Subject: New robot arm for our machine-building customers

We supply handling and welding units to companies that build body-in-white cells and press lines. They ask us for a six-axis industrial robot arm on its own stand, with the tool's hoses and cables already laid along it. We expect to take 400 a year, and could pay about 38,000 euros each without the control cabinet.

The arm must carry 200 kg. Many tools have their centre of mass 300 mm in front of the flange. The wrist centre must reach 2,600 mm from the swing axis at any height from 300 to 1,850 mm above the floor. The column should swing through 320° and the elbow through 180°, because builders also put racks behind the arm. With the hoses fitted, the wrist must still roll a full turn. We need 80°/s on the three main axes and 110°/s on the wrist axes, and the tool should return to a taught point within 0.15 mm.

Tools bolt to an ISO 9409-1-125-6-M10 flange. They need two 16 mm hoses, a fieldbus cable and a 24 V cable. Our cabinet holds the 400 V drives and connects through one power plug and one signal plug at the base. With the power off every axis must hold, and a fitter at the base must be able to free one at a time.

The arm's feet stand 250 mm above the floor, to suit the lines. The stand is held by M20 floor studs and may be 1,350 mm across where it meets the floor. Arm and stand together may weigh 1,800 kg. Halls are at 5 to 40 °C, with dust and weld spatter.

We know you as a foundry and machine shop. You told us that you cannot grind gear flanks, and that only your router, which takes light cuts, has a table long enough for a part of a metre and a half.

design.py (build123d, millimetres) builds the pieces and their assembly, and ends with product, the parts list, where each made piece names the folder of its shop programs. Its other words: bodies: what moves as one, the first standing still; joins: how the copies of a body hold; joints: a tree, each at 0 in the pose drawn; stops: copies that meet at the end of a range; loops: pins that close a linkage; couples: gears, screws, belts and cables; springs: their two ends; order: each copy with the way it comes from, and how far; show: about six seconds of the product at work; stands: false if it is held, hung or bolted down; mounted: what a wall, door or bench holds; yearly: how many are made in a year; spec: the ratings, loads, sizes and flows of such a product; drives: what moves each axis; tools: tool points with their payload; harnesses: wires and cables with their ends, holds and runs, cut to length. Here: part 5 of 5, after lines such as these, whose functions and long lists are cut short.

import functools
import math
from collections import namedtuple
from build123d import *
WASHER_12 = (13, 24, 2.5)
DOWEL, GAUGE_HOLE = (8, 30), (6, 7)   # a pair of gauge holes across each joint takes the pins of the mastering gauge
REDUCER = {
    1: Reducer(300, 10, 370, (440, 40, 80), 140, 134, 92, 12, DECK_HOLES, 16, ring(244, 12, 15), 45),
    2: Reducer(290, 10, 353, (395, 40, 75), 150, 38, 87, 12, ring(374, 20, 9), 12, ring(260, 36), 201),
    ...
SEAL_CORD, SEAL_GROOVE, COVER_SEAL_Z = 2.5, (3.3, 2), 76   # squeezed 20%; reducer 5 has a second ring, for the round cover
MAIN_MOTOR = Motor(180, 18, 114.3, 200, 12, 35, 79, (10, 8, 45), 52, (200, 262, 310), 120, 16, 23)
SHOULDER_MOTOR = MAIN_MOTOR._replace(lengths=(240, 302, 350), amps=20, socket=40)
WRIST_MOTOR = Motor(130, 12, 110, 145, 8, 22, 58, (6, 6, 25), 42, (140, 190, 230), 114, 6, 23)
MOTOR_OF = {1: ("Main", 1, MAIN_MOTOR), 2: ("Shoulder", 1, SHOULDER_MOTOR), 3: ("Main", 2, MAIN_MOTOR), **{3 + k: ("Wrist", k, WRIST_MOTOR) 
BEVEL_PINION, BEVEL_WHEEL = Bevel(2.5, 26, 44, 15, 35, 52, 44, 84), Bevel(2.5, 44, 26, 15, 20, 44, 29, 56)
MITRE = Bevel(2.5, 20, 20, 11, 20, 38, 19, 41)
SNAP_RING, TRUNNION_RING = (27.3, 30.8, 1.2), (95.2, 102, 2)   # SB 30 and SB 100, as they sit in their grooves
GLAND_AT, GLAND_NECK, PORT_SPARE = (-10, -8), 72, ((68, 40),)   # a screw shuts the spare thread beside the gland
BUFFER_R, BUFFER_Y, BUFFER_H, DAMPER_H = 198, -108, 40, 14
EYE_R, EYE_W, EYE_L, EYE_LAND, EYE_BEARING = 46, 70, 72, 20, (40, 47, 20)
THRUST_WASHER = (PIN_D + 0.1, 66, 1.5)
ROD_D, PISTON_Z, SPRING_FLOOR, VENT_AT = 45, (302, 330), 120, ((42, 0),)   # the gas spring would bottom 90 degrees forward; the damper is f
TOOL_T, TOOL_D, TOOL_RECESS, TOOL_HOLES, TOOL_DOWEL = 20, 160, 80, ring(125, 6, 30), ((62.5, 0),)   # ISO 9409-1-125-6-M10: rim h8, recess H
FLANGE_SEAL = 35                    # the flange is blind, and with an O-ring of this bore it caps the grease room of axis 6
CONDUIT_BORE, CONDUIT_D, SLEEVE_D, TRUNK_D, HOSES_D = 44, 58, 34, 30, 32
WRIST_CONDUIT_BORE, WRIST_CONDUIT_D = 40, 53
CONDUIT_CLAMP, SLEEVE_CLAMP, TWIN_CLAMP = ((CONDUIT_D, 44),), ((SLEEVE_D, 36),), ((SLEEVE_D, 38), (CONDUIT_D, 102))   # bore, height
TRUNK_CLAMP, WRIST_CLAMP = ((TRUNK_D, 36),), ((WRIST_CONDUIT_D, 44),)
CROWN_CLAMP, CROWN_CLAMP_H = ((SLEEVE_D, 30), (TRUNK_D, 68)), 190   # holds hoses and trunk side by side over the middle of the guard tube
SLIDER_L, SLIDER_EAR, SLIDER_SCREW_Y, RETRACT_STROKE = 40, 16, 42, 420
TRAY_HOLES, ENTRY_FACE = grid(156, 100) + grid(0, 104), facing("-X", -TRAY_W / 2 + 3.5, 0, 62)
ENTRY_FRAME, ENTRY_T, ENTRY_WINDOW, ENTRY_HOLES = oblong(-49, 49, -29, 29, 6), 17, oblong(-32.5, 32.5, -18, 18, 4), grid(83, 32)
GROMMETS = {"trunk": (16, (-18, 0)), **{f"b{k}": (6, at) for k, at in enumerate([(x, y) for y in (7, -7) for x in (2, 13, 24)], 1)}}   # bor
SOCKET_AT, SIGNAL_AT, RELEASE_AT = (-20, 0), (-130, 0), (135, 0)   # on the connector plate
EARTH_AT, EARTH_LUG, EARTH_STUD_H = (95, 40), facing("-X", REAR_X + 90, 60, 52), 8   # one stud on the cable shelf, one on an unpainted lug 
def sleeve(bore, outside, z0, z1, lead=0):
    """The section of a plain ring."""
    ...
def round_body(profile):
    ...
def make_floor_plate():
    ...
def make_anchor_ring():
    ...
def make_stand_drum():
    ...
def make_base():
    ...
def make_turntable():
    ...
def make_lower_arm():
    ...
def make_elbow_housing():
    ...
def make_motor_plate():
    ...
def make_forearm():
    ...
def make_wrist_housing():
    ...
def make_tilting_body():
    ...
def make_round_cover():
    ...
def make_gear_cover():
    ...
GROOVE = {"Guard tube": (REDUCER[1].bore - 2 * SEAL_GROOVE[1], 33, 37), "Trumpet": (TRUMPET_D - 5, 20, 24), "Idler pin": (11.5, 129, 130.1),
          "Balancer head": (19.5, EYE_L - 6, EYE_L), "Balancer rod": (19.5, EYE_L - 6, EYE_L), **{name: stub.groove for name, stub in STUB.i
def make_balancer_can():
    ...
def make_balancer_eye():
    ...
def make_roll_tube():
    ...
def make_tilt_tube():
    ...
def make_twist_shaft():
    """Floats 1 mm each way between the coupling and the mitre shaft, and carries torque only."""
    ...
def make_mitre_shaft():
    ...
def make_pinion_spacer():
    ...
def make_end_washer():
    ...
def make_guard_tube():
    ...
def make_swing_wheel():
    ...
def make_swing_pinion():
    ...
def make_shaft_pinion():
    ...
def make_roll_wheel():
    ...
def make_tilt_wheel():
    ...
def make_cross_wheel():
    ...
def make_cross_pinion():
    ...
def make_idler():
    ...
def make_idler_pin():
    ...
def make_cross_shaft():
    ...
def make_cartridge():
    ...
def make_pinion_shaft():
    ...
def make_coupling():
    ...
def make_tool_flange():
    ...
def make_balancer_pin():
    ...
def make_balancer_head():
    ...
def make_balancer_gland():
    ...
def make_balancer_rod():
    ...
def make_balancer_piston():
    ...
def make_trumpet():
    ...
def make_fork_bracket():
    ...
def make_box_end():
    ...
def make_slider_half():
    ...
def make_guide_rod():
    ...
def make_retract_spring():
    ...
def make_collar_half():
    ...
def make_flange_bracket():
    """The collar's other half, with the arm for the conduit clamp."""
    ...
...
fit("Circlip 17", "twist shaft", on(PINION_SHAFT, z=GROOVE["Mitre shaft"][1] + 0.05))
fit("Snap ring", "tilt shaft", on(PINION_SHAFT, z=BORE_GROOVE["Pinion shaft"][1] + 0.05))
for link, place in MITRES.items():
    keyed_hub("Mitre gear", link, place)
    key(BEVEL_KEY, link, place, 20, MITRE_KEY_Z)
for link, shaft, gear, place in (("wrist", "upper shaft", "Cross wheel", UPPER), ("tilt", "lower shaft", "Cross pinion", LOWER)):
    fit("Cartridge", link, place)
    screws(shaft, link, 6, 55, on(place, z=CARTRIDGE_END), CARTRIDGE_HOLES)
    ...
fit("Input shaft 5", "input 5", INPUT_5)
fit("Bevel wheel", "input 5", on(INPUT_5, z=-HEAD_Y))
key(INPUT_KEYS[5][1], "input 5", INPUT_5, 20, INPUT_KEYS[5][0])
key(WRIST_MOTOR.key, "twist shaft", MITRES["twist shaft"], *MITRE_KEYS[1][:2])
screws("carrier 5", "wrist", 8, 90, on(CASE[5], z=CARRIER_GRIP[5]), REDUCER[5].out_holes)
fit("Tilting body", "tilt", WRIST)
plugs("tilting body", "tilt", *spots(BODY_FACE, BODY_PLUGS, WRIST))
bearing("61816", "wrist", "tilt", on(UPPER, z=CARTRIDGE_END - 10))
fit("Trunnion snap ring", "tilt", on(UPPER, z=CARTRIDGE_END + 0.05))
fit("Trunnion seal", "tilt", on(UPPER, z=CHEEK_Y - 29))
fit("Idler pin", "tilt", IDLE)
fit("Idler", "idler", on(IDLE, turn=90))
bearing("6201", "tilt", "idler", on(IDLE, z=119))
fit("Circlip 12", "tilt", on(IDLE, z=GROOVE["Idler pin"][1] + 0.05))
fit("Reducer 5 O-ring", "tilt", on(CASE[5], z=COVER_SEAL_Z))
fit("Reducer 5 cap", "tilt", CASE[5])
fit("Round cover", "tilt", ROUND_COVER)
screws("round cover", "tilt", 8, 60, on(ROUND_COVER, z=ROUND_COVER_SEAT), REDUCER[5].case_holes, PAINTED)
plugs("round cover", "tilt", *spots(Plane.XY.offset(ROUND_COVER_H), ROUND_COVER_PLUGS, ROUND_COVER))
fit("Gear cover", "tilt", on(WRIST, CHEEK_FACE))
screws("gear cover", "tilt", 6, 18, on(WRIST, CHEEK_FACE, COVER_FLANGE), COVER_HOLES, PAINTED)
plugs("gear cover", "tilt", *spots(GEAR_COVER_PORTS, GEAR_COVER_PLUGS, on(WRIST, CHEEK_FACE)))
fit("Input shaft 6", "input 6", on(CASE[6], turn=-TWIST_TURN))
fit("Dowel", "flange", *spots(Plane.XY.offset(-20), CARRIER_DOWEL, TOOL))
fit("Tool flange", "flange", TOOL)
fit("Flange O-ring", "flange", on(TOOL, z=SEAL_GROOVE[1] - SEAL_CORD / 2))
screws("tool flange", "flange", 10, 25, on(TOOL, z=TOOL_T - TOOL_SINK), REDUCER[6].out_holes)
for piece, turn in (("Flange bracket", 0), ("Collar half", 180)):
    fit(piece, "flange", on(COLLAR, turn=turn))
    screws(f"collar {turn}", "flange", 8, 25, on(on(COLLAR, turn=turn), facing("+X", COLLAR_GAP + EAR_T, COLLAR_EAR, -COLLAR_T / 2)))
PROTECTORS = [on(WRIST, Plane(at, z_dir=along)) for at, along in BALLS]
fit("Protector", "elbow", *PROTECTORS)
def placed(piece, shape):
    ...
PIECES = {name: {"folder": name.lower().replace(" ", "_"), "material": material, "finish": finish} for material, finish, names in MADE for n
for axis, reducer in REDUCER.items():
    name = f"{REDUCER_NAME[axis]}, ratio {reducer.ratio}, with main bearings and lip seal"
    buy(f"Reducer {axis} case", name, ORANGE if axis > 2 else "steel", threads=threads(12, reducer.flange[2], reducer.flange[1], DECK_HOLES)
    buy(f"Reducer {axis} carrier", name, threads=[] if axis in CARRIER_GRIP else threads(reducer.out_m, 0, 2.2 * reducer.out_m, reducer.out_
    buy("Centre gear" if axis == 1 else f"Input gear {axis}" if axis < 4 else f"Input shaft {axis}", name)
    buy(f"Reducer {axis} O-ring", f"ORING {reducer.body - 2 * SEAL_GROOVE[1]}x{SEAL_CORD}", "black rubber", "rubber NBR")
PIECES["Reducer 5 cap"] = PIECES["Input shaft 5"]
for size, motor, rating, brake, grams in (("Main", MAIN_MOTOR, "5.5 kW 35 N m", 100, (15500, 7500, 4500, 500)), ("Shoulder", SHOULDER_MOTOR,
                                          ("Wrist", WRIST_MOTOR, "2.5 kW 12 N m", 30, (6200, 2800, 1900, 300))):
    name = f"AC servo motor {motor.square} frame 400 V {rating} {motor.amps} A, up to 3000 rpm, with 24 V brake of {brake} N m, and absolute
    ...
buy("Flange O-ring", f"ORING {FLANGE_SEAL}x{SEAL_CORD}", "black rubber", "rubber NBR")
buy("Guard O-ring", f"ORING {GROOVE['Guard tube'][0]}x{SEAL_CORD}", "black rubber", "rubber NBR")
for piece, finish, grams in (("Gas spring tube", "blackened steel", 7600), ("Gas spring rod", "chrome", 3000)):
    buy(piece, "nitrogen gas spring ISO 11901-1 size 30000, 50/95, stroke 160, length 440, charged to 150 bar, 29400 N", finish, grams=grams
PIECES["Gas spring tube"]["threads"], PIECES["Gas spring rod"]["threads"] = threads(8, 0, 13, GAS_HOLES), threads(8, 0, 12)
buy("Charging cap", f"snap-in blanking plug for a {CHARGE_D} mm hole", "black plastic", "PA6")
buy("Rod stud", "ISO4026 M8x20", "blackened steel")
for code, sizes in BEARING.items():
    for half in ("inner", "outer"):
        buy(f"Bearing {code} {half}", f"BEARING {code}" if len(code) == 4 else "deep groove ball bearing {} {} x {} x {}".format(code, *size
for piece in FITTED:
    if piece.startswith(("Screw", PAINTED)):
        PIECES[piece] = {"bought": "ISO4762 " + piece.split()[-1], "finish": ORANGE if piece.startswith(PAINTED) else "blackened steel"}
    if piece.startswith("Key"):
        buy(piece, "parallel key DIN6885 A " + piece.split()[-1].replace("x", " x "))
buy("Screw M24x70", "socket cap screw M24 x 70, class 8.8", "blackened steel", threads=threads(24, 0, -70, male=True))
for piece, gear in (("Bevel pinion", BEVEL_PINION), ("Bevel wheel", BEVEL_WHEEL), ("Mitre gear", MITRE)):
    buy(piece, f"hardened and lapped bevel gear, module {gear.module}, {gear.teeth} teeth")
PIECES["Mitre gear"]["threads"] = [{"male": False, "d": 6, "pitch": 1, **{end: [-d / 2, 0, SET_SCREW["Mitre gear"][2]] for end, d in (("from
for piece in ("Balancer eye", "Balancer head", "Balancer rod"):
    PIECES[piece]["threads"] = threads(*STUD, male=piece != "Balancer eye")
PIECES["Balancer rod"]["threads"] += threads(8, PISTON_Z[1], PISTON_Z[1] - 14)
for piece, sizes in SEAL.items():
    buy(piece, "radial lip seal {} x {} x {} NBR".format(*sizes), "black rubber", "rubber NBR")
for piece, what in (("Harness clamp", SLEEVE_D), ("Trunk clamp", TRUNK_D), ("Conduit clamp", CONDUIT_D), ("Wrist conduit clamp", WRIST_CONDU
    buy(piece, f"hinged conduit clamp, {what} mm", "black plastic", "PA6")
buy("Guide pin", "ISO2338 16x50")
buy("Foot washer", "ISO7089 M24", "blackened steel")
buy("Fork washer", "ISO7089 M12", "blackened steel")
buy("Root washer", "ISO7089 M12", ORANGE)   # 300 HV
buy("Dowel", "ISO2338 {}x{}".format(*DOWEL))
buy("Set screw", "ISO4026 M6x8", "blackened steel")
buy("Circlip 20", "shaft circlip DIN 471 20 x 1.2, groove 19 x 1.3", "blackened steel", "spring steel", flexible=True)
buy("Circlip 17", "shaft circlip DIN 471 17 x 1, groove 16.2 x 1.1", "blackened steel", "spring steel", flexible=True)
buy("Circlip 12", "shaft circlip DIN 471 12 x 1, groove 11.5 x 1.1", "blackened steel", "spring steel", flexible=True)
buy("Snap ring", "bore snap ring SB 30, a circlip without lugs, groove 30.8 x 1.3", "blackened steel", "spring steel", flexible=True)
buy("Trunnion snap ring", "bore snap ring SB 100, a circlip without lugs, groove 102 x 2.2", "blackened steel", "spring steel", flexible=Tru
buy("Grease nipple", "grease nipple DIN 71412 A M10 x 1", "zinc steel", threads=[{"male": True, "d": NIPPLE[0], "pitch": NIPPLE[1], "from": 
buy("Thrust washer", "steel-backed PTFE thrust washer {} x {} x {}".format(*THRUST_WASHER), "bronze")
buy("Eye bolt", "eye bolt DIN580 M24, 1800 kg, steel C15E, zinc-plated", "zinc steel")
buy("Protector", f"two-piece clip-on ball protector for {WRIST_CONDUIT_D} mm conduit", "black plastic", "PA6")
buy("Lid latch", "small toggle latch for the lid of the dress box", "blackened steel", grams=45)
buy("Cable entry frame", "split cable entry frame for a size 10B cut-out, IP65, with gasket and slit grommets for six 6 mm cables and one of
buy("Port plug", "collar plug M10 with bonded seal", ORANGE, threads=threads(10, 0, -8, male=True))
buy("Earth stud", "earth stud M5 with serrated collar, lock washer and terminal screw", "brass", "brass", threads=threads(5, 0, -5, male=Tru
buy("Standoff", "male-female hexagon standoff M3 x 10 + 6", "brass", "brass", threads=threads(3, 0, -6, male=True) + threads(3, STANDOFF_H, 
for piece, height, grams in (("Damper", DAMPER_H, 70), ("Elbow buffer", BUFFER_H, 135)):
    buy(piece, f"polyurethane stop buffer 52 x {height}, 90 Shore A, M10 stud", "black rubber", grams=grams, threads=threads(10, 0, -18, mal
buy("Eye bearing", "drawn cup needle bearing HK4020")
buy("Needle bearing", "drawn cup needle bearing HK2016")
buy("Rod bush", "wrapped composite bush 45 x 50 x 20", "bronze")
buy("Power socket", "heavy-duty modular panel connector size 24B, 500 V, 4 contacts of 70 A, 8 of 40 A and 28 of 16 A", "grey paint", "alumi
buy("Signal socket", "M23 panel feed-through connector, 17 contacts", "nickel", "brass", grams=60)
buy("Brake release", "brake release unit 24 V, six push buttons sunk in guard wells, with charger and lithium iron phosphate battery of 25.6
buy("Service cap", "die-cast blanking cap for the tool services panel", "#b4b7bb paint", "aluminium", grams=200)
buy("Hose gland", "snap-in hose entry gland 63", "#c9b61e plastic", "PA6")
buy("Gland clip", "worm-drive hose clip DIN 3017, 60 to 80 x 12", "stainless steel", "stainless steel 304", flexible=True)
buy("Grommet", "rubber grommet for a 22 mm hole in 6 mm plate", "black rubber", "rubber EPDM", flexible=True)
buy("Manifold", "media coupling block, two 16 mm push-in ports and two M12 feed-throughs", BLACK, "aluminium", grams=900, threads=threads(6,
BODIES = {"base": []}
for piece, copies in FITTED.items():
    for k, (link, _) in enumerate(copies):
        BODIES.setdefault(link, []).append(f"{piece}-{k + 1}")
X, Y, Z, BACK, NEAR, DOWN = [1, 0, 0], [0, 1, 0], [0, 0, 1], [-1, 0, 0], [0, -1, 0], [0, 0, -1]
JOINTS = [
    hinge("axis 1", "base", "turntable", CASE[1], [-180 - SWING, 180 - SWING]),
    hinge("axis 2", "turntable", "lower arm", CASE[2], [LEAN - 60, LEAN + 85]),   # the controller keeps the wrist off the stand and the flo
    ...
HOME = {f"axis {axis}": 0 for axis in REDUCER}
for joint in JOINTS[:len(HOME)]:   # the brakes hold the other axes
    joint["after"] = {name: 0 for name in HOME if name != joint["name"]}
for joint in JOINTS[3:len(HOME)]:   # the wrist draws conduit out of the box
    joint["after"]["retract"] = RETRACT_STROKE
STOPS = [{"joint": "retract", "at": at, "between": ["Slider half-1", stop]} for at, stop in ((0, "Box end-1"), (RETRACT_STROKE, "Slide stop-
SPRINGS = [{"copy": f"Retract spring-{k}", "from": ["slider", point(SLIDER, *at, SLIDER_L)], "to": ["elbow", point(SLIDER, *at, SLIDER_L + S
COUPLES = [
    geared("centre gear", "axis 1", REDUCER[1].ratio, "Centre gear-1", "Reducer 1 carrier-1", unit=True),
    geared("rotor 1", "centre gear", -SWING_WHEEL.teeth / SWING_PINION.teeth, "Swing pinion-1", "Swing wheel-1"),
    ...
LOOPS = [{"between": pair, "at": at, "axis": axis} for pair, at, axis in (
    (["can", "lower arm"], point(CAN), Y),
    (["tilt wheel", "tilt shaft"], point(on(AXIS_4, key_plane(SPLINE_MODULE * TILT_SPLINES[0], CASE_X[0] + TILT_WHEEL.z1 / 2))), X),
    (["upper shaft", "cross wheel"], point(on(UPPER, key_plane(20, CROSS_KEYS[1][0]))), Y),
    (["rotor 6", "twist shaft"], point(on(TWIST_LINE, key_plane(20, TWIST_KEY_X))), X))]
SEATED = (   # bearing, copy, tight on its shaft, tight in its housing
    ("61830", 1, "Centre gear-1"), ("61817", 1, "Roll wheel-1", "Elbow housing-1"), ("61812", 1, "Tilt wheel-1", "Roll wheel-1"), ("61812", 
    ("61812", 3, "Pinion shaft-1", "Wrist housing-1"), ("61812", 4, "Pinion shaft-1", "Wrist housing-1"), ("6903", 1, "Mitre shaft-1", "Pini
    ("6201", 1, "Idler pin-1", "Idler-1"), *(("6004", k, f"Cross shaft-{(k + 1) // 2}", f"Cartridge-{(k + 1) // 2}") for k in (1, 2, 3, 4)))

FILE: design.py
# Bushes, dowels, the guide pins and the inner rings of 6201, 61816 and 61830 are drawn at nominal size; they are tight by their own tolerance
# Screws are class 12.9 unless named, and go in with threadlocker, which also seals the through threads into grease rooms; it is not listed
# Liquid gasket seals the gear cover, the motor plate, the forearm's root and the reducers' output faces; it is not listed
JOINS = [
    *([f"Bearing {code} {half}-{k}", seat, "press"] for code, k, *seats in SEATED for half, seat in zip(("inner", "outer"), seats)),
    *([f"Eye {piece}-{k}", f"Balancer eye-{(k + 1) // 2}", "press"] for piece in ("bearing", "seal") for k in (1, 2, 3, 4)),
    *([a, b, "press"] for a, b in (
        ("Guide pin-1", "Floor plate-1"), ("Guide pin-2", "Floor plate-1"), ("Guard seal-1", "Turntable-1"), ("Input seal-1", "Turntable-1"), ("Input seal-2", "Elbow housing-1"),
        ("Trunnion seal-1", "Tilting body-1"), ("Idler pin-1", "Tilting body-1"), ("Needle bearing-1", "Pinion shaft-1"), ("Bevel pinion-1", "Pinion shaft-1"), ("Bevel wheel-1", "Input shaft 5-1"),
        ("Roll seal-1", "Elbow housing-1"), ("Tilt seal-1", "Roll wheel-1"), ("Hub seal-1", "Motor plate-1"), ("Bulkhead seal-1", "Forearm-1"), ("Hub seal-2", "Reducer 4 carrier-1"),
        ("Neck seal-1", "Reducer 4 carrier-1"), ("Mitre seal-1", "Pinion shaft-1"), ("Dowel-1", "Elbow housing-1"), ("Dowel-2", "Elbow housing-1"), ("Dowel-3", "Reducer 6 carrier-1"),
        ("Rod bush-1", "Balancer gland-1"), ("Balancer piston-1", "Balancer rod-1"), ("Trumpet-1", "Box end-1"), ("Trumpet-2", "Box end-2"))),
    ["Anchor ring-1", "Stand drum-1", "weld"], ["Floor plate-1", "Stand drum-1", "weld"], ["Balancer can-1", "Balancer head-1", "weld"],   # MAG
    ["Eye bolt-1", "Floor plate-1", "rests"], ["Hose gland-1", "Port plate-1", "snap"], ["Charging cap-1", "Balancer can-1", "snap"],
    ["Gland clip-1", "Hose gland-1", "clamp"], ["Collar half-1", "Tool flange-1", "clamp"], ["Flange bracket-1", "Tool flange-1", "clamp"],
]


# ---------------------------------------------------------------- order of assembly
def put(copies, out=None, travel=150, **more):
    names = [name if name[0] == "@" or name.rpartition("-")[2].isdigit() else name + "-1" for name in copies.split(", ")]
    return {"put": names, **({"from": out, "travel": travel} if out else {}), **more}


def several(piece, first, last):
    return ", ".join(f"{piece}-{k}" for k in range(first, last + 1))


def tighten(use, beyond=2):
    names, out, length = SCREWED[use]
    return {"put": names, "from": out, "travel": length + beyond}


def in_turn(use, each=1):
    """Screws that are brought in from the side, a few at a time."""
    step = tighten(use)
    return [{**step, "put": step["put"][k:k + each]} for k in range(0, len(step["put"]), each)]


def drop(copy, travel=12):
    """A key, set screw or plug goes in along its own axis."""
    piece, _, k = copy.rpartition("-")
    return put(copy, way(FITTED[piece][int(k) - 1][1]), travel)


def rings(code, k, out, travel=60):
    return put(f"Bearing {code} inner-{k}, Bearing {code} outer-{k}", out, travel)


def group(name, *steps):
    return {"group": name, "steps": list(steps)}


def clamps(*names):
    return [step for name in names for step in (drop(CLAMP[name][0], 20), tighten(name + " clamp"))]


def motor_group(axis, *more, before_key=0):
    (size, k, motor), of_frame = MOTOR_OF[axis], (axis - 1) % 3 + 1
    return group(f"motor {axis}", put(", ".join(f"{size} motor {piece}-{k}" for piece in ("stator", "rotor", "brake", "encoder"))),
                 put(f"Motor O-ring {motor.seal}-{of_frame}", way(SEAT[axis], 0, 0, -1), 100), *more[:before_key], drop("Key {}x{}x{}-{}".format(*motor.key, of_frame)), *more[before_key:])


def reducer_group(axis, shaft=None, *more):
    return group(f"reducer {axis}", put(f"Reducer {axis} case, Reducer {axis} carrier" + (", " + shaft if shaft else "")),
                 put(f"Reducer {axis} O-ring", way(CASE[axis], 0, 0, -1 if axis == 5 else 1), 130), *more)


def cartridge_group(k):
    return group(f"cartridge {k}", put(f"Cartridge-{k}"), rings("6004", 2 * k - 1, NEAR), put(f"Cross shaft-{k}", Y), rings("6004", 2 * k, Y),
                 drop(f"Key 6x6x14-{k + 2}"), put(f"Mitre gear-{k + 1}", NEAR), drop(f"Set screw-{k + 2}"), drop(f"Key 6x6x25-{k + 4}"))


ORDER = [
    put("Anchor ring"), put("Stand drum", Z), put("Floor plate", Z), put(several("Guide pin", 1, 2), Z),
    group("base", put("Base"), tighten("drain plugs"), drop("Earth stud-2")), put("@base", Z, 300), put(several("Foot washer", 1, 8), Z, 30), tighten("feet"),
    group("panel", put("Connector plate"), put("Power socket, Signal socket, Brake release", way(PANEL)), tighten("Power socket"), tighten("Signal socket"), tighten("Brake release"),
          put("Cable shelf", way(BASE, 1, 0, 0)), tighten("shelf"), drop("Earth stud-1"), *clamps("shelf")),
    group("hose bracket", put("Hose bracket"), put("Manifold", way(MANIFOLD), 60), tighten("manifold")), put("@hose bracket", Z), tighten("hose bracket"),
    # axis 1
    put("Guard tube", Z, 300), tighten("guard tube"), put("Guard O-ring", Z, 300), reducer_group(1, "Centre gear", drop("Key 10x8x25-1")), put("@reducer 1", Z, 300), tighten("carrier 1"),
    put("Swing wheel", Z), rings("61830", 1, Z),
    group("turntable", put("Turntable"), put("Guard seal", DOWN, 250), put("Input seal", Y), tighten("crown plugs"), tighten("tower plugs"), drop("Damper-1", 30), drop("Damper-2", 30)),
    put("@turntable", Z, 300), tighten("turntable"),
    motor_group(1, put("Swing pinion", DOWN), put("End washer-1", DOWN), tighten("pinion 1")), put("@motor 1", Z, 500), tighten("motor 1"),
    put(several("Fork bracket", 1, 2), NEAR), put(several("Fork washer", 1, 12), NEAR, 40), tighten("near forks"),
    put(several("Fork bracket", 3, 4), Y), put(several("Fork washer", 13, 24), Y, 40), tighten("far forks"),
    group("crown bracket", put("Crown bracket"), *clamps("crown")), put("@crown bracket", Z, 500), tighten("crown bracket"), *clamps("fork", "dress deck", "dress fork"),
    # axis 2
    reducer_group(2), put("@reducer 2", NEAR, 300), tighten("case 2"),
    motor_group(2, put("Input gear 2", NEAR), tighten("input gear 2")), put("@motor 2", Y, 300), tighten("motor 2"),
    put("Board tray", Y, 300), tighten("board tray"), put(several("Standoff", 1, 4), Y, 20), put("Encoder board", Y), tighten("board"),
    group("lower arm", put("Lower arm"), drop("Elbow buffer-1", 30), drop("Elbow buffer-2", 30)), put("@lower arm", NEAR, 500), tighten("shoulder hub"), tighten("hub plugs"),
    *(group(f"eye {k}", put(f"Balancer eye-{k}"), *(put(f"{piece}-{2 * k - near}", NEAR if near else Y, 40) for piece in ("Eye bearing", "Eye seal", "Thrust washer") for near in (1, 0))) for k in (1, 2)),
    group("rod", put("Balancer rod"), put("Balancer piston", way(ROD)), drop("Rod stud-1", 25)), group("gland", put("Balancer gland"), put("Rod bush", way(ROD))),
    group("balancer", put("Balancer head"), put("Balancer can", way(CAN)), put("Gas spring tube, Gas spring rod", way(CAN), 600), tighten("gas spring", 40),   # charged once both pins are in
          put("@rod", way(CAN), 300), put("@gland", way(CAN)), *(tighten(f"gland {k}") for k in range(4)), put("@eye 1", way(CAN)), put("@eye 2", way(ROD))),
    put("@balancer", X, 900, turn={"at": point(ROD), "axis": Y, "angle": 25}), put(several("Balancer pin", 1, 2), NEAR, 200), tighten("rod pin"), tighten("can pin"), put(several("Grease nipple", 1, 2), NEAR, 12), drop("Charging cap-1"),
    # axis 3 and the drives of the wrist
    reducer_group(3), motor_group(3, put("Input gear 3", NEAR), tighten("input gear 3")),
    *(motor_group(3 + k, put(f"Pinion spacer-{k}", X), put(f"Shaft pinion-{k}", X), put(f"End washer-{k + 1}", X), tighten(f"pinion {3 + k}"), before_key=1) for k in (1, 2)),
    motor_group(6, put("Coupling", X), drop("Set screw-1")),
    # Both wheels take their inner rings under the bench press. Roll wheel, housing and motor plate are warmed to 70 C, so the outer rings slide in; the dowels follow when all is cold.
    group("tilt wheel", put("Tilt wheel"), rings("61812", 1, X), rings("61812", 2, BACK)),
    group("wheels", put("Roll wheel"), rings("61817", 1, X), put("Tilt seal", BACK), put("@tilt wheel", BACK)),
    group("elbow", put("Elbow housing"), put("Input seal-2", Y), tighten("gear case plugs"), put("@reducer 3", NEAR), tighten("case 3"), put("Roll seal", BACK),
          put("@wheels", path=[[-46, 0, 0], [0, 30, 0], [-58, 0, 0], [0, 0, 350]]),
          put("Motor plate", path=[[-11, 0, 0], [0, 0, 8], [-6, 0, 0], [0, 0, 420]]), put(several("Dowel", 1, 2), BACK, 40),
          tighten("motor plate"), put("Hub seal-1", BACK, 30), put("@motor 3", Y, 400), tighten("motor 3"),
          *(step for axis in (4, 5, 6) for step in (put(f"@motor {axis}", BACK, 300), tighten(f"motor {axis}")))),
    put("@elbow", Y, 300), tighten("elbow hub"),
    group("twist shaft", put("Twist shaft"), drop("Key 6x6x25-4")),
    put("@twist shaft", X), put("Tilt tube", X, 950), put("Roll tube", X, 950),   # greased and entered in plain sight, before the forearm covers them
    put("Forearm", X, 900), *(put(several("Root washer", k, k + 2), X, 40) for k in (1, 4, 7, 10)), *in_turn("forearm", 3), put("Bulkhead seal", X), tighten("flare 0 plugs"), tighten("flare 1 plugs"),
    reducer_group(4, "Input shaft 4", put("Hub seal-2", X, 30), put("Neck seal", X, 30)), put("@reducer 4", X, 200), tighten("case 4"),
    # wrist
    group("mitre shaft", put("Mitre shaft"), drop("Key 6x6x14-2"), put("Mitre gear-1", X), drop("Set screw-2")),
    group("pinion shaft", put("Pinion shaft"), put("Needle bearing", X), rings("61812", 3, X, 150), rings("61812", 4, BACK, 80), drop("Key 6x6x14-1"), put("Bevel pinion", X),
          put("Mitre seal", BACK), put("@mitre shaft", X, 400), rings("6903", 1, BACK, 80), put("Circlip 17", BACK, 80), put("Snap ring", BACK, 80), drop("Key 6x6x25-8")),
    cartridge_group(1), cartridge_group(2), group("idler", put("Idler"), rings("6201", 1, Y)),
    reducer_group(5, "Input shaft 5", drop("Key 6x6x25-7"), put("Bevel wheel", Y)), reducer_group(6, "Input shaft 6", drop("Key 6x6x14-5"), put("Mitre gear-4", Z), drop("Set screw-5")),
    group("wrist", put("Wrist housing"), put("@pinion shaft", BACK, 300)), put("@wrist", X, 200), *in_turn("wrist housing", 4),
    put("Tilting body", DOWN, 250), put("@reducer 5", NEAR), tighten("carrier 5"), put("Reducer 5 O-ring-2", NEAR), put("Reducer 5 cap", NEAR), put("Round cover", NEAR),
    put("@cartridge 1", Y), tighten("upper shaft"), put("Trunnion seal", Y), rings("61816", 1, Y), put("Trunnion snap ring", Y, 60), tighten("round cover"),   # the trunnion centres the tilting body before it is screwed tight
    put("@cartridge 2", Y), tighten("lower shaft"),
    put("Idler pin", Y), put("Cross wheel, Cross pinion", Y), put("@idler", Y), put("Circlip 20-1, Circlip 20-2, Circlip 12", Y, 20), put("Gear cover", Y), tighten("gear cover"),
    put("@reducer 6", DOWN), *in_turn("case 6", 3), put("Dowel-3", DOWN, 30), group("tool flange", put("Tool flange"), put("Flange O-ring", Z, 30)), put("@tool flange", DOWN), tighten("tool flange"),
    *(tighten(name + " plugs") for name in ("neck", "round cover", "tilting body", "gear cover")),
    # dress pack
    put("Lower clamp plate, Upper clamp plate", NEAR), tighten("clamp plates"), put("Elbow clamp plate", NEAR), tighten("elbow clamp plate"), *clamps("low", "high", "elbow", "dress elbow", "dress far"),
    group("services", put("Service plate"), put("Grommet", X, 20), put("Service cap", X), tighten("service cap")), put("@services", X, 60), tighten("service plate", 100),
    *(group(f"box end {k}", put(f"Box end-{k}"), drop(f"Trumpet-{k}", 60)) for k in (1, 2)),
    group("slider", put("Slider half-1"), put("Slider half-2", NEAR), tighten("slider 0"), tighten("slider 180")),
    put("Box tray", Z), put("Slide stop", Z), tighten("box"), put("@box end 1", BACK), put("@slider", Z), put(several("Guide rod", 1, 2), X, 700), put(several("Retract spring", 1, 2), X, 650),
    put("@box end 2", X), tighten("tray 0"), tighten("tray 2"),
    put("Flange bracket", way(COLLAR, 1, 0, 0)), put("Collar half", way(COLLAR, -1, 0, 0)), tighten("collar 0"), tighten("collar 180"), *clamps("dress tool"),
    # the harnesses are laid while base and boxes are open
    put("@panel", way(PANEL), 300), tighten("connector plate"), put("Port plate", way(PORT)), tighten("port plate"), tighten("spare thread"), put("Hose gland", way(PORT)), put("Gland clip", way(PORT), 60),
    put("Box lid", Z), tighten("lid 0"), tighten("lid 2"), put(several("Lid latch", 1, 2), NEAR, 20), tighten("latches"),
    put("Cable entry frame", BACK, 30), tighten("entry frame"), put("Board gasket", Y), put("Board cover", Y), tighten("board cover"), put(several("Protector", 1, 3), Z), put("Eye bolt", X),
]

# ---------------------------------------------------------------- wiring
# The drives, the brake outputs and the safety board stand in a cabinet of their own; its stop circuit opens the motor contactors and drops the brakes.
# 400 V from six drives: power socket -> loose fine-stranded cores, which take the twist of axis 1 -> one screened cable a motor.
# Rated and peak currents, and their contacts: axis 2, 20 and 50 A on 70 A; axes 1 and 3, 16 and 40 A on 40 A; axes 4 to 6, 6 and 15 A on 16 A.
# Earth: a core in each motor's cable, which earths the turntable and the elbow, a 6 mm2 wire to a stud on bare metal of the base casting, and another wire to the connector plate's shelf.
# 24 V brakes, 1.2 A each: a pair in the motor's cable; the buttons of the release unit feed them from a rail of their own, or from the unit's battery when that is off.
# The cabinet joins the 0 V of the brakes and the battery.
# 5.2 V, 0.9 A: signal socket -> fuse on the encoder board -> six absolute encoders, each with an RS-485 pair, which also reports the motor's thermistor.
# A 3.6 V cell on the board keeps their turn counts. The screens of the encoder cables and pairs meet on the board and go on to the signal socket.
def clamped(name, bore=0):
    copy, _, place = CLAMP[name]
    bores = {"Harness": SLEEVE_CLAMP, "Trunk": TRUNK_CLAMP, "Crown": CROWN_CLAMP, "Conduit": CONDUIT_CLAMP, "Twin": TWIN_CLAMP, "Wrist": WRIST_CLAMP}[copy.split()[0]]
    return {"by": copy, "at": point(place, 0, 0, bores[bore][1]), "along": way(place, 1, 0, 0)}


def run(cover, *via):
    return {"via": [list(v) if isinstance(v, tuple) else v for v in via], **({"cover": cover} if cover else {})}


def panel_end(piece, by, at, depth, **more):
    return {"on": piece + "-1", "by": by, "at": point(PANEL, *at, -depth), "out": way(PANEL, 0, 0, -1), "row": way(PANEL, 1, 0, 0), **more}


EXITS = {1: (way(MOTOR[1], 1, 0, 0),) * 2, 2: (None, None), 3: (Z, Z), 4: (Z, Z), 5: (X, Z), 6: (X, NEAR)}   # of the angled power and encoder plugs
SIGNALS = (("+5V", "red"), ("GND", "black"), ("SD{}+", "blue"), ("SD{}-", "violet"), ("VBAT", "orange"), ("GND", "brown"), ("SCREEN", "grey"))
ENDS = {"power": panel_end("Power socket", "heavy-duty 40", SOCKET_AT, 20, amps=40), "signal": panel_end("Signal socket", "M23 17", SIGNAL_AT, 14),
        "release": panel_end("Brake release", "Micro-Fit 2x4", RELEASE_AT, 35), "trunk": {"board": "Encoder board-1", "ref": "J7"},
        **{end: {"on": f"Earth stud-{k}", "by": "ring M5", "at": point(stud, 0, 0, EARTH_STUD_H), "out": way(stud, 1, 0, 0), "row": way(stud)} for k, (end, stud) in enumerate(EARTHS.items(), 1)}}
PAIRS = [(("VIN", "red"), SIGNALS[1]), *([(net.format(axis), colour) for net, colour in SIGNALS[2:4]] for axis in MOTOR)]
CABLES = [{"kind": f"2x{0.25 if k else 0.34} screened robot cable, twisted pair", "from": "signal", "to": "trunk",
           "cores": [[net, str(pin), str(pin), colour, 0.05 if k else 0.9] for pin, (net, colour) in enumerate(pair, 2 * k + 1)]} for k, pair in enumerate(PAIRS)]
WIRES = [["PE", "power.38", "earth.1", "4 mm2 green-yellow flex"], ["PE", "power.39", "base earth.1", "6 mm2 green-yellow flex"],
         ["RELEASE24V", "power.37", "release.7", "0.5 mm2 red", 1.2], ["BRAKE0V", "power.40", "release.8", "0.5 mm2 white", 1.2], ["SCREEN", "signal.15", "trunk.15", "0.25 mm2 grey flex"]]
for axis, frame in MOTOR.items():
    size, k, motor = MOTOR_OF[axis]
    (section, d), amps = {"Main": (4, 15), "Shoulder": (6, 17), "Wrist": (1.5, 11.5)}[size], motor.amps
    for end, piece, plug, at, leaves in zip("me", ("brake", "encoder"), (f"M{motor.socket} 6", "M12 8"), motor_sockets(motor), EXITS[axis]):
        ENDS[f"{end}{axis}"] = {"on": f"{size} motor {piece}-{k}", "by": plug, "at": point(frame, *at), "out": way(frame, 0, 1, 0), "keyed": "axis label and lead length", **({"exit": leaves} if leaves else {})}
    ENDS[f"b{axis}"] = {"board": "Encoder board-1", "ref": f"J{axis}", "keyed": "axis label"}
    cores = ((f"U{axis}", "brown", amps), (f"V{axis}", "black", amps), ("PE", "green-yellow", 0), (f"BRAKE{axis}", "red 0.5 mm2", 1.2), ("BRAKE0V", "white 0.5 mm2", 1.2), (f"W{axis}", "grey", amps))
    ENDS[f"s{axis}"] = {"by": "strip", "body": "turntable", "at": point(CLAMP["crown"][2], 16 + 4 * axis, 0, CROWN_CLAMP[1][1]), "along": Z}
    WIRES += [[net, f"power.{6 * axis - 6 + pin}", f"s{axis}.{pin}", f"{0.5 if 'mm2' in colour else section} mm2 {colour.split()[0]} flex 600 V", load] for pin, (net, colour, load) in enumerate(cores, 1)]
    CABLES += [{"kind": f"6x{section} screened robot cable 600 V", "d": d, "from": f"s{axis}", "to": f"m{axis}",
                "cores": [[net, str(pin), str(pin), colour, load] for pin, (net, colour, load) in enumerate(cores, 1)]},
               {"kind": "7x0.25 screened robot cable, twisted pairs and drain wire", "d": 6, "from": f"b{axis}", "to": f"e{axis}",
                "cores": [[net.format(axis), str(pin), str(pin), colour, 0.15] for pin, (net, colour) in enumerate(SIGNALS, 1)]}]
    WIRES.append([f"BRAKE{axis}", f"power.{6 * axis - 2}", f"release.{axis}", "0.5 mm2 red", 1.2])

MOTOR_HARNESS = {
    "name": "Motor harness", "after": CLAMP["dress tool"][0], "ends": ENDS, "cables": CABLES, "wires": WIRES,
    "holds": {**{name: clamped(name) for name in ("shelf", "fork", "low", "high", "elbow")}, "crown": clamped("crown", 1),
              "split": {"at": point(CLAMP["crown"][2], 45, 0, CROWN_CLAMP[1][1]), "along": Z}, "deck": {"at": [40, 150, 1030], "along": Y}, "side": {"at": [-615, 218, 1860], "along": DOWN},
              "tray": {"at": point(on(TRAY, ENTRY_FACE, 100)), "along": X},
              **{f"{end} entry": {"by": "Cable entry frame-1", "at": point(on(TRAY, ENTRY_FACE), *at, ENTRY_T / 2), "along": X} for end, (_, at) in GROMMETS.items()}},
    "runs": [run("braid", "power", 188, (-450, 12, 330), "shelf", 925, (-210, 0, 325), (-80, 10, 295), (-5, 20, 420), (-15, 20, 660), "crown", 20, "s1", 4, "s2", 4, "s3", 4, "s4", 4, "s5", 4, "s6", 5, "split"),
             run("sleeve", "split", 1100, (-40, 15, 980), (-125, -10, 1020), (-235, -45, 975), (-310, -90, 850), (-365, -140, 740), (-385, -250, 672), (-320, -350, 660), "fork",
                 915, (120, -380, 775), (275, -430, 890), (290, -430, 1025), (185, -390, 1130), "low", 691, "high", 760, (-770, -350, 1670), (-840, -320, 1780), (-790, -290, 1880), (-660, -230, 1907), "elbow"),
             run("braid", "signal", 220, "shelf"), run(None, "earth", 235, (-418, -33, 400), (-353, -37, 390), (-332, -17, 386), "shelf"), run("braid", "release", 275, "shelf"),
             run(None, "base earth", 330, (-500, 170, 315), (-480, 170, 380), (-420, 70, 385), "shelf"),
             run("sleeve", "split", 215, "deck", 490, (45, 265, 950), (40, 250, 790), (70, 195, 705), "tray"),
             run(None, "deck", 345, (10, 290, 960), "m1"), run(None, "deck", 295, (0, 275, 995), "e1"), run(None, "deck", 335, (15, 300, 975), "m2"), run(None, "deck", 365, "e2"),
             run("shrink", "tray", 95, "trunk entry"), run(None, "trunk entry", 106, "trunk"),   # the sleeve is lined with adhesive, which fills the gaps between the pairs
             *(run(None, "tray", 95, f"b{axis} entry", length, f"b{axis}") for axis, length in zip(MOTOR, (137, 136, 136, 164, 163, 164))),
             run("sleeve", "elbow", 425, (-605, 10, 1940), (-610, 130, 1968), (-613, 205, 1935), "side"),
             run(None, "side", 175, "m5"), run(None, "side", 245, (-660, 222, 1800), (-740, 230, 1815), "e5"), run(None, "side", 295, (-545, 235, 1700), "m3"), run(None, "side", 295, (-560, 250, 1700), "e3"),
             run(None, "elbow", 480, (-640, 20, 1945), (-710, 130, 1985), (-730, 215, 1980), "m4"), run(None, "elbow", 480, (-660, 20, 1950), (-760, 130, 1965), (-775, 215, 1955), "e4"),
             run(None, "elbow", 185, "m6"), run(None, "elbow", 260, (-650, -45, 1910), (-740, -60, 1912), "e6")],
}

CONDUIT = f"conduit {CONDUIT_BORE}"
SERVICES = (("blue PU hose", 16), ("blue PU hose", 16), ("green Profinet robot cable", 6.5), ("24 V tool supply robot cable", 8))
DRESS_PACK = {
    "name": "Dress pack", "after": CLAMP["dress tool"][0],
    "ends": {"supply": {"on": "Manifold-1", "by": "fitting", "at": point(MANIFOLD, 34, -80, 25), "out": way(MANIFOLD, 0.3, -1, -0.2)},
             "tool": {"by": "open", "body": "elbow", "at": [609, 130, 941], "out": Z}},
    "cables": [{"kind": kind, "d": d, "from": "supply", "to": "tool"} for kind, d in SERVICES],
    "holds": {"gland": {"by": "Hose gland-1", "at": point(PORT, *GLAND_AT, 42), "along": way(PORT)}, "low": clamped("low", 1), "high": clamped("high", 1),
              **{name: clamped("dress " + name) for name in ("deck", "fork", "elbow", "far")}, "crown": clamped("crown"), "wrist": clamped("dress tool"),
              "slider": {"by": "Slider half-1", "at": point(SLIDER, 0, 0, SLIDER_L / 2), "along": X}},
    "runs": [run("ties", "supply", 700, (-420, -400, 370), (-300, -430, 318), (-150, -470, 305), (-30, -460, 322), "gland", 1420, (25, -240, 325), (140, -130, 305), (205, -10, 295), (170, 105, 290), (80, 120, 290), (30, 50, 320), (15, -20, 430), (-15, -20, 660), "crown"),
             run("sleeve", "crown", 500, (-35, -22, 930), (-100, -35, 955), (-165, -42, 900), (-185, -42, 790), (-225, -40, 700), "deck"),
             run(CONDUIT, "deck", 830, (-420, -95, 676), (-462, -220, 680), (-425, -340, 672), (-280, -430, 668), "fork",
                 935, (65, -480, 755), (220, -530, 840), (310, -550, 945), (280, -520, 1040), (165, -460, 1140), "low", 691, "high",
                 1370, (-810, -395, 1650), (-975, -320, 1785), (-1045, -240, 1905), (-955, -190, 2005), (-795, -180, 2025), (-575, -195, 1990), "elbow"),
             run("ties", "elbow", 1045, (-130, -150, 1925), (-40, -40, 1942), (-20, 100, 1930), (-110, 230, 1870), (-280, 262, 1830), "far"),
             run(f"conduit {WRIST_CONDUIT_BORE}", "far", 1580, (-700, 340, 1825), (-1000, 440, 1840), (-1250, 375, 1905), (-1300, 135, 2000), (-1130, 10, 2048), (-950, 0, 2051), "slider",
                 1980, (-200, 0, 2051), (5, 46, 2150), *(point(place, 0, 0, z) for place in PROTECTORS for z in (-40, 40)), (524, 215, 1955), (554, 138, 1790), (556, 126, 1690), "wrist"),
             run("ties", "wrist", 1778, (528, 142, 1350), (461, 165, 1168), (300, 165, 1085), (150, 150, 1180), (160, 130, 1310), (263, 115, 1373), (422, 100, 1359), (544, 100, 1242), (605, 120, 1086), "tool")],
}
HARNESSES = [MOTOR_HARNESS, DRESS_PACK]

if __name__ == "__main__":
    assembly = Compound(children=[
        *placed("Stand drum", make_stand_drum()),  # Stand drum
        *placed("Reducer 1 case", make_reducer_case(1)),  # Reducer 1 case
        *placed("Reducer 1 carrier", make_reducer_carrier(1)),  # Reducer 1 carrier
        *placed("Reducer 1 O-ring", make_o_ring(REDUCER[1].body - 2 * SEAL_GROOVE[1])),  # Reducer 1 O-ring
        *placed("Main motor stator", make_motor_stator(MAIN_MOTOR)),  # Main motor stator
        *placed("Main motor brake", make_motor_brake(MAIN_MOTOR)),  # Main motor brake
        *placed("Main motor encoder", make_motor_encoder(MAIN_MOTOR)),  # Main motor encoder
        *placed("Motor O-ring 120", make_o_ring(MAIN_MOTOR.seal)),  # Motor O-ring 120
        *placed("Main motor rotor", make_motor_rotor(MAIN_MOTOR)),  # Main motor rotor
        *placed("Key 10x8x45", make_key((10, 8, 45))),  # Key 10x8x45
        *placed("Reducer 2 case", make_reducer_case(2)),  # Reducer 2 case
        *placed("Reducer 2 carrier", make_reducer_carrier(2)),  # Reducer 2 carrier
        *placed("Reducer 2 O-ring", make_o_ring(REDUCER[2].body - 2 * SEAL_GROOVE[1])),  # Reducer 2 O-ring
        *placed("Shoulder motor stator", make_motor_stator(SHOULDER_MOTOR)),  # Shoulder motor stator
        *placed("Shoulder motor brake", make_motor_brake(SHOULDER_MOTOR)),  # Shoulder motor brake
        *placed("Shoulder motor encoder", make_motor_encoder(SHOULDER_MOTOR)),  # Shoulder motor encoder
        *placed("Shoulder motor rotor", make_motor_rotor(SHOULDER_MOTOR)),  # Shoulder motor rotor
        *placed("Reducer 3 case", make_reducer_case(3)),  # Reducer 3 case
        *placed("Reducer 3 carrier", make_reducer_carrier(3)),  # Reducer 3 carrier
        *placed("Reducer 3 O-ring", make_o_ring(REDUCER[3].body - 2 * SEAL_GROOVE[1])),  # Reducer 3 O-ring
        *placed("Reducer 4 case", make_reducer_case(4)),  # Reducer 4 case
        *placed("Reducer 4 carrier", make_reducer_carrier(4)),  # Reducer 4 carrier
        *placed("Reducer 4 O-ring", make_o_ring(REDUCER[4].body - 2 * SEAL_GROOVE[1])),  # Reducer 4 O-ring
        *placed("Wrist motor stator", make_motor_stator(WRIST_MOTOR)),  # Wrist motor stator
        *placed("Wrist motor brake", make_motor_brake(WRIST_MOTOR)),  # Wrist motor brake
        *placed("Wrist motor encoder", make_motor_encoder(WRIST_MOTOR)),  # Wrist motor encoder
        *placed("Motor O-ring 114", make_o_ring(WRIST_MOTOR.seal)),  # Motor O-ring 114
        *placed("Wrist motor rotor", make_motor_rotor(WRIST_MOTOR)),  # Wrist motor rotor
        *placed("Key 6x6x25", make_key((6, 6, 25))),  # Key 6x6x25
        *placed("Reducer 5 case", make_reducer_case(5)),  # Reducer 5 case
        *placed("Reducer 5 carrier", make_reducer_carrier(5)),  # Reducer 5 carrier
        *placed("Reducer 5 O-ring", make_o_ring(REDUCER[5].body - 2 * SEAL_GROOVE[1])),  # Reducer 5 O-ring
        *placed("Reducer 6 case", make_reducer_case(6)),  # Reducer 6 case
        *placed("Reducer 6 carrier", make_reducer_carrier(6)),  # Reducer 6 carrier
        *placed("Reducer 6 O-ring", make_o_ring(REDUCER[6].body - 2 * SEAL_GROOVE[1])),  # Reducer 6 O-ring
        *placed("Trunk clamp", make_clamp(TRUNK_CLAMP)),  # Trunk clamp
        *placed("Crown clamp", make_clamp(CROWN_CLAMP)),  # Crown clamp
        *placed("Harness clamp", make_clamp(SLEEVE_CLAMP)),  # Harness clamp
        *placed("Twin clamp", make_clamp(TWIN_CLAMP)),  # Twin clamp
        *placed("Conduit clamp", make_clamp(CONDUIT_CLAMP)),  # Conduit clamp
        *placed("Wrist conduit clamp", make_clamp(WRIST_CLAMP)),  # Wrist conduit clamp
        *placed("Anchor ring", make_anchor_ring()),  # Anchor ring
        *placed("Floor plate", make_floor_plate()),  # Floor plate
        *placed("Guide pin", round_body(sleeve(0, 16, 0, 50, 1.6))),  # Guide pin
        *placed("Base", make_base()),  # Base
        *placed("Foot washer", make_ring(25, 44, 4)),  # Foot washer
        *placed("Eye bolt", make_eye_bolt()),  # Eye bolt
        *placed("Connector plate", make_connector_plate()),  # Connector plate
        *placed("Power socket", make_power_socket()),  # Power socket
        *placed("Signal socket", make_signal_socket()),  # Signal socket
        *placed("Brake release", make_brake_release()),  # Brake release
        *placed("Cable shelf", make_cable_shelf()),  # Cable shelf
        *placed("Earth stud", make_earth_stud()),  # Earth stud
        *placed("Port plate", make_port_plate()),  # Port plate
        *placed("Hose gland", make_hose_gland()),  # Hose gland
        *placed("Gland clip", make_gland_clip()),  # Gland clip
        *placed("Grommet", make_grommet()),  # Grommet
        *placed("Hose bracket", make_hose_bracket()),  # Hose bracket
        *placed("Manifold", make_manifold()),  # Manifold
        *placed("Guard tube", make_guard_tube()),  # Guard tube
        *placed("Guard O-ring", make_o_ring(GROOVE["Guard tube"][0])),  # Guard O-ring
        *placed("Centre gear", make_centre_gear()),  # Centre gear
        *placed("Key 10x8x25", make_key((10, 8, 25))),  # Key 10x8x25
        *placed("Swing wheel", make_swing_wheel()),  # Swing wheel
        *placed("Bearing 61830 inner", make_bearing_ring("61830", outer=False)),  # Bearing 61830 inner
        *placed("Bearing 61830 outer", make_bearing_ring("61830", outer=True)),  # Bearing 61830 outer
        *placed("Swing pinion", make_swing_pinion()),  # Swing pinion
        *placed("End washer", make_end_washer()),  # End washer
        *placed("Turntable", make_turntable()),  # Turntable
        *placed("Guard seal", make_lip_seal("Guard seal")),  # Guard seal
        *placed("Input seal", make_lip_seal("Input seal")),  # Input seal
        *placed("Port plug", make_port_plug()),  # Port plug
        *placed("Damper", make_damper(DAMPER_H)),  # Damper
        *placed("Elbow buffer", make_damper(BUFFER_H)),  # Elbow buffer
        *placed("Fork bracket", make_fork_bracket()),  # Fork bracket
        *placed("Fork washer", make_ring(*WASHER_12)),  # Fork washer
        *placed("Crown bracket", make_crown_bracket()),  # Crown bracket
        *placed("Board tray", make_board_tray()),  # Board tray
        *placed("Cable entry frame", make_entry_frame()),  # Cable entry frame
        *placed("Standoff", make_standoff()),  # Standoff
        *placed("Encoder board", make_encoder_board()),  # Encoder board
        *placed("Board gasket", make_board_gasket()),  # Board gasket
        *placed("Board cover", make_board_cover()),  # Board cover
        *placed("Input gear 2", make_input_gear()),  # Input gear 2
        *placed("Input gear 3", make_input_gear()),  # Input gear 3
        *placed("Lower arm", make_lower_arm()),  # Lower arm
        *placed("Lower clamp plate", make_lower_clamp_plate()),  # Lower clamp plate
        *placed("Upper clamp plate", make_upper_clamp_plate()),  # Upper clamp plate
        *placed("Balancer pin", make_balancer_pin()),  # Balancer pin
        *placed("Balancer eye", make_balancer_eye()),  # Balancer eye
        *placed("Eye bearing", make_ring(*EYE_BEARING)),  # Eye bearing
        *placed("Eye seal", make_lip_seal("Eye seal")),  # Eye seal
        *placed("Thrust washer", make_ring(*THRUST_WASHER)),  # Thrust washer
        *placed("Grease nipple", make_grease_nipple()),  # Grease nipple
        *placed("Balancer head", make_balancer_head()),  # Balancer head
        *placed("Balancer can", make_balancer_can()),  # Balancer can
        *placed("Balancer gland", make_balancer_gland()),  # Balancer gland
        *placed("Charging cap", make_charging_cap()),  # Charging cap
        *placed("Rod bush", make_ring(ROD_D, 50, 20)),  # Rod bush
        *placed("Balancer rod", make_balancer_rod()),  # Balancer rod
        *placed("Balancer piston", make_balancer_piston()),  # Balancer piston
        *placed("Gas spring tube", make_gas_spring_tube()),  # Gas spring tube
        *placed("Gas spring rod", make_gas_spring_rod()),  # Gas spring rod
        *placed("Rod stud", make_set_screw(8, 20)),  # Rod stud
        *placed("Elbow housing", make_elbow_housing()),  # Elbow housing
        *placed("Motor plate", make_motor_plate()),  # Motor plate
        *placed("Dowel", round_body(sleeve(0, DOWEL[0], 0, DOWEL[1], 0.8))),  # Dowel
        *placed("Roll seal", make_lip_seal("Roll seal")),  # Roll seal
        *placed("Tilt seal", make_lip_seal("Tilt seal")),  # Tilt seal
        *placed("Hub seal", make_lip_seal("Hub seal")),  # Hub seal
        *placed("Bearing 61817 inner", make_bearing_ring("61817", outer=False)),  # Bearing 61817 inner
        *placed("Bearing 61817 outer", make_bearing_ring("61817", outer=True)),  # Bearing 61817 outer
        *placed("Roll wheel", make_roll_wheel()),  # Roll wheel
        *placed("Roll tube", make_roll_tube()),  # Roll tube
        *placed("Input shaft 4", make_input_shaft(4)),  # Input shaft 4
        *placed("Tilt wheel", make_tilt_wheel()),  # Tilt wheel
        *placed("Bearing 61812 inner", make_bearing_ring("61812", outer=False)),  # Bearing 61812 inner
        *placed("Bearing 61812 outer", make_bearing_ring("61812", outer=True)),  # Bearing 61812 outer
        *placed("Tilt tube", make_tilt_tube()),  # Tilt tube
        *placed("Shaft pinion", make_shaft_pinion()),  # Shaft pinion
        *placed("Pinion spacer", make_pinion_spacer()),  # Pinion spacer
        *placed("Coupling", make_coupling()),  # Coupling
        *placed("Twist shaft", make_twist_shaft()),  # Twist shaft
        *placed("Forearm", make_forearm()),  # Forearm
        *placed("Root washer", make_ring(*WASHER_12)),  # Root washer
        *placed("Bulkhead seal", make_lip_seal("Bulkhead seal")),  # Bulkhead seal
        *placed("Service plate", make_service_plate()),  # Service plate
        *placed("Service cap", make_service_cap()),  # Service cap
        *placed("Elbow clamp plate", make_elbow_clamp_plate()),  # Elbow clamp plate
        *placed("Box tray", make_box_tray()),  # Box tray
        *placed("Box lid", make_box_lid()),  # Box lid
        *placed("Box end", make_box_end()),  # Box end
        *placed("Trumpet", make_trumpet()),  # Trumpet
        *placed("Slide stop", make_slide_stop()),  # Slide stop
        *placed("Guide rod", make_guide_rod()),  # Guide rod
        *placed("Retract spring", make_retract_spring()),  # Retract spring
        *placed("Slider half", make_slider_half()),  # Slider half
        *placed("Lid latch", make_lid_latch()),  # Lid latch
        *placed("Wrist housing", make_wrist_housing()),  # Wrist housing
        *placed("Pinion shaft", make_pinion_shaft()),  # Pinion shaft
        *placed("Bevel pinion", make_bevel_gear(BEVEL_PINION)),  # Bevel pinion
        *placed("Key 6x6x14", make_key((6, 6, 14))),  # Key 6x6x14
        *placed("Needle bearing", make_ring(20, 26, 16)),  # Needle bearing
        *placed("Mitre shaft", make_mitre_shaft()),  # Mitre shaft
        *placed("Bearing 6903 inner", make_bearing_ring("6903", outer=False)),  # Bearing 6903 inner
        *placed("Bearing 6903 outer", make_bearing_ring("6903", outer=True)),  # Bearing 6903 outer
        *placed("Circlip 17", make_circlip(17)),  # Circlip 17
        *placed("Snap ring", make_snap_ring(*SNAP_RING)),  # Snap ring
        *placed("Trunnion snap ring", make_snap_ring(*TRUNNION_RING)),  # Trunnion snap ring
        *placed("Neck seal", make_lip_seal("Neck seal")),  # Neck seal
        *placed("Mitre seal", make_lip_seal("Mitre seal")),  # Mitre seal
        *placed("Mitre gear", make_bevel_gear(MITRE)),  # Mitre gear
        *placed("Cartridge", make_cartridge()),  # Cartridge
        *placed("Cross shaft", make_cross_shaft()),  # Cross shaft
        *placed("Cross wheel", make_cross_wheel()),  # Cross wheel
        *placed("Circlip 20", make_circlip(20)),  # Circlip 20
        *placed("Bearing 6004 inner", make_bearing_ring("6004", outer=False)),  # Bearing 6004 inner
        *placed("Bearing 6004 outer", make_bearing_ring("6004", outer=True)),  # Bearing 6004 outer
        *placed("Cross pinion", make_cross_pinion()),  # Cross pinion
        *placed("Input shaft 5", make_input_shaft(5)),  # Input shaft 5
        *placed("Bevel wheel", make_bevel_gear(BEVEL_WHEEL)),  # Bevel wheel
        *placed("Tilting body", make_tilting_body()),  # Tilting body
        *placed("Bearing 61816 inner", make_bearing_ring("61816", outer=False)),  # Bearing 61816 inner
        *placed("Bearing 61816 outer", make_bearing_ring("61816", outer=True)),  # Bearing 61816 outer
        *placed("Trunnion seal", make_lip_seal("Trunnion seal")),  # Trunnion seal
        *placed("Idler pin", make_idler_pin()),  # Idler pin
        *placed("Idler", make_idler()),  # Idler
        *placed("Bearing 6201 inner", make_bearing_ring("6201", outer=False)),  # Bearing 6201 inner
        *placed("Bearing 6201 outer", make_bearing_ring("6201", outer=True)),  # Bearing 6201 outer
        *placed("Circlip 12", make_circlip(12)),  # Circlip 12
        *placed("Reducer 5 cap", make_reducer_cap(5)),  # Reducer 5 cap
        *placed("Round cover", make_round_cover()),  # Round cover
        *placed("Gear cover", make_gear_cover()),  # Gear cover
        *placed("Input shaft 6", make_input_shaft(6)),  # Input shaft 6
        *placed("Tool flange", make_tool_flange()),  # Tool flange
        *placed("Flange O-ring", make_o_ring(FLANGE_SEAL)),  # Flange O-ring
        *placed("Collar half", make_collar_half()),  # Collar half
        *placed("Flange bracket", make_flange_bracket()),  # Flange bracket
        *placed("Protector", make_protector()),  # Protector
        *placed("Screw M12x35", make_cap_screw(12, 35)),  # Screw M12x35
        *placed("Screw M12x40", make_cap_screw(12, 40)),  # Screw M12x40
        *placed("Screw M8x25", make_cap_screw(8, 25)),  # Screw M8x25
        *placed("Screw M5x16", make_cap_screw(5, 16)),  # Screw M5x16
        *placed("Screw M5x20", make_cap_screw(5, 20)),  # Screw M5x20
        *placed("Screw M24x70", make_cap_screw(24, 70)),  # Screw M24x70
        *placed("Screw M6x16", make_cap_screw(6, 16)),  # Screw M6x16
        *placed("Screw M4x10", make_cap_screw(4, 10)),  # Screw M4x10
        *placed("Screw M4x8", make_cap_screw(4, 8)),  # Screw M4x8
        *placed("Screw M5x10", make_cap_screw(5, 10)),  # Screw M5x10
        *placed("Screw M8x16", make_cap_screw(8, 16)),  # Screw M8x16
        *placed("Screw M6x20", make_cap_screw(6, 20)),  # Screw M6x20
        *placed("Screw M16x140", make_cap_screw(16, 140)),  # Screw M16x140
        *placed("Set screw", make_set_screw()),  # Set screw
        *placed("Painted screw M12x110", make_cap_screw(12, 110)),  # Painted screw M12x110
        *placed("Screw M12x30", make_cap_screw(12, 30)),  # Screw M12x30
        *placed("Screw M8x20", make_cap_screw(8, 20)),  # Screw M8x20
        *placed("Screw M3x6", make_cap_screw(3, 6)),  # Screw M3x6
        *placed("Screw M8x100", make_cap_screw(8, 100)),  # Screw M8x100
        *placed("Screw M12x55", make_cap_screw(12, 55)),  # Screw M12x55
        *placed("Screw M10x50", make_cap_screw(10, 50)),  # Screw M10x50
        *placed("Painted screw M6x40", make_cap_screw(6, 40)),  # Painted screw M6x40
        *placed("Painted screw M8x40", make_cap_screw(8, 40)),  # Painted screw M8x40
        *placed("Painted screw M12x60", make_cap_screw(12, 60)),  # Painted screw M12x60
        *placed("Painted screw M6x18", make_cap_screw(6, 18)),  # Painted screw M6x18
        *placed("Screw M8x35", make_cap_screw(8, 35)),  # Screw M8x35
        *placed("Painted screw M12x50", make_cap_screw(12, 50)),  # Painted screw M12x50
        *placed("Screw M3x8", make_cap_screw(3, 8)),  # Screw M3x8
        *placed("Painted screw M10x45", make_cap_screw(10, 45)),  # Painted screw M10x45
        *placed("Screw M6x55", make_cap_screw(6, 55)),  # Screw M6x55
        *placed("Screw M8x90", make_cap_screw(8, 90)),  # Screw M8x90
        *placed("Painted screw M8x60", make_cap_screw(8, 60)),  # Painted screw M8x60
        *placed("Screw M10x25", make_cap_screw(10, 25)),  # Screw M10x25
        *placed("Screw M8x30", make_cap_screw(8, 30)),  # Screw M8x30
        *placed("Screw M6x30", make_cap_screw(6, 30)),  # Screw M6x30
        *placed("Screw M4x20", make_cap_screw(4, 20)),  # Screw M4x20
        *placed("Screw M4x12", make_cap_screw(4, 12)),  # Screw M4x12
    ])

product = {
    "name": "Six-axis industrial robot arm, 200 kg, with dress pack",
    "yearly": 400,
    "pieces": PIECES, "bodies": BODIES, "joins": JOINS, "joints": JOINTS, "stops": STOPS, "springs": SPRINGS, "couples": COUPLES, "loops": LOOPS, "order": ORDER, "harnesses": HARNESSES,
    # Rated torque: the motor's x ratio x 0.8, or the reducer's rating if that is less; both give 2.5 times as much at peak. Speeds at 3000 rpm.
    # The balancer pushes with 30 to 44 kN on a lever of up to 200 mm. With 200 kg on the flange, axis 2 holds at most 6800 N m and axis 3 4880;
    # a load whose centre lies further out is derated, to 170 kg at 300 mm.
    "drives": [{"joint": f"axis {axis}", "by": ["{} motor {piece}-{}".format(*MOTOR_OF[axis], piece=piece) for piece in ("stator", "rotor")], "rated": rated, "peak": 2.5 * rated, "speed": speed, "brake": True, **more}
               for axis, rated, speed, more in ((1, 3900, 100, {}), (2, 7000, 89, {}), (3, 4900, 93, {}), (4, 1130, 150, {}), (5, 1225, 130, {"with": "axis 4"}), (6, 784, 195, {"with": "axis 5"}))],
    "tools": [{"on": "Tool flange-1", "at": point(TOOL, 0, 0, TOOL_T), "payload_kg": 200}],
    "show": [{"move": dict(zip((*HOME, "retract"), angles)), "seconds": seconds} for angles, seconds in (
        ((-25, 66, -56, 0, -10, 0, 20), 1.4), ((-25, 92, -62, 0, -30, -45, 110), 0.9), ((20, 56, -70, -45, -75, 0, 220), 1.2), ((70, 80, -66, 0, -104, -45, 60), 1.2), ((0, 0, 0, 0, 0, 0, 0), 1.6))],
    "stands": False, "mounted": ["Anchor ring-1"],
    "spec": {"mates": [["Tool flange-1", "PCD 125"]], "grams": 1180000 + 310000},   # an estimate for the robot, and its stand
}
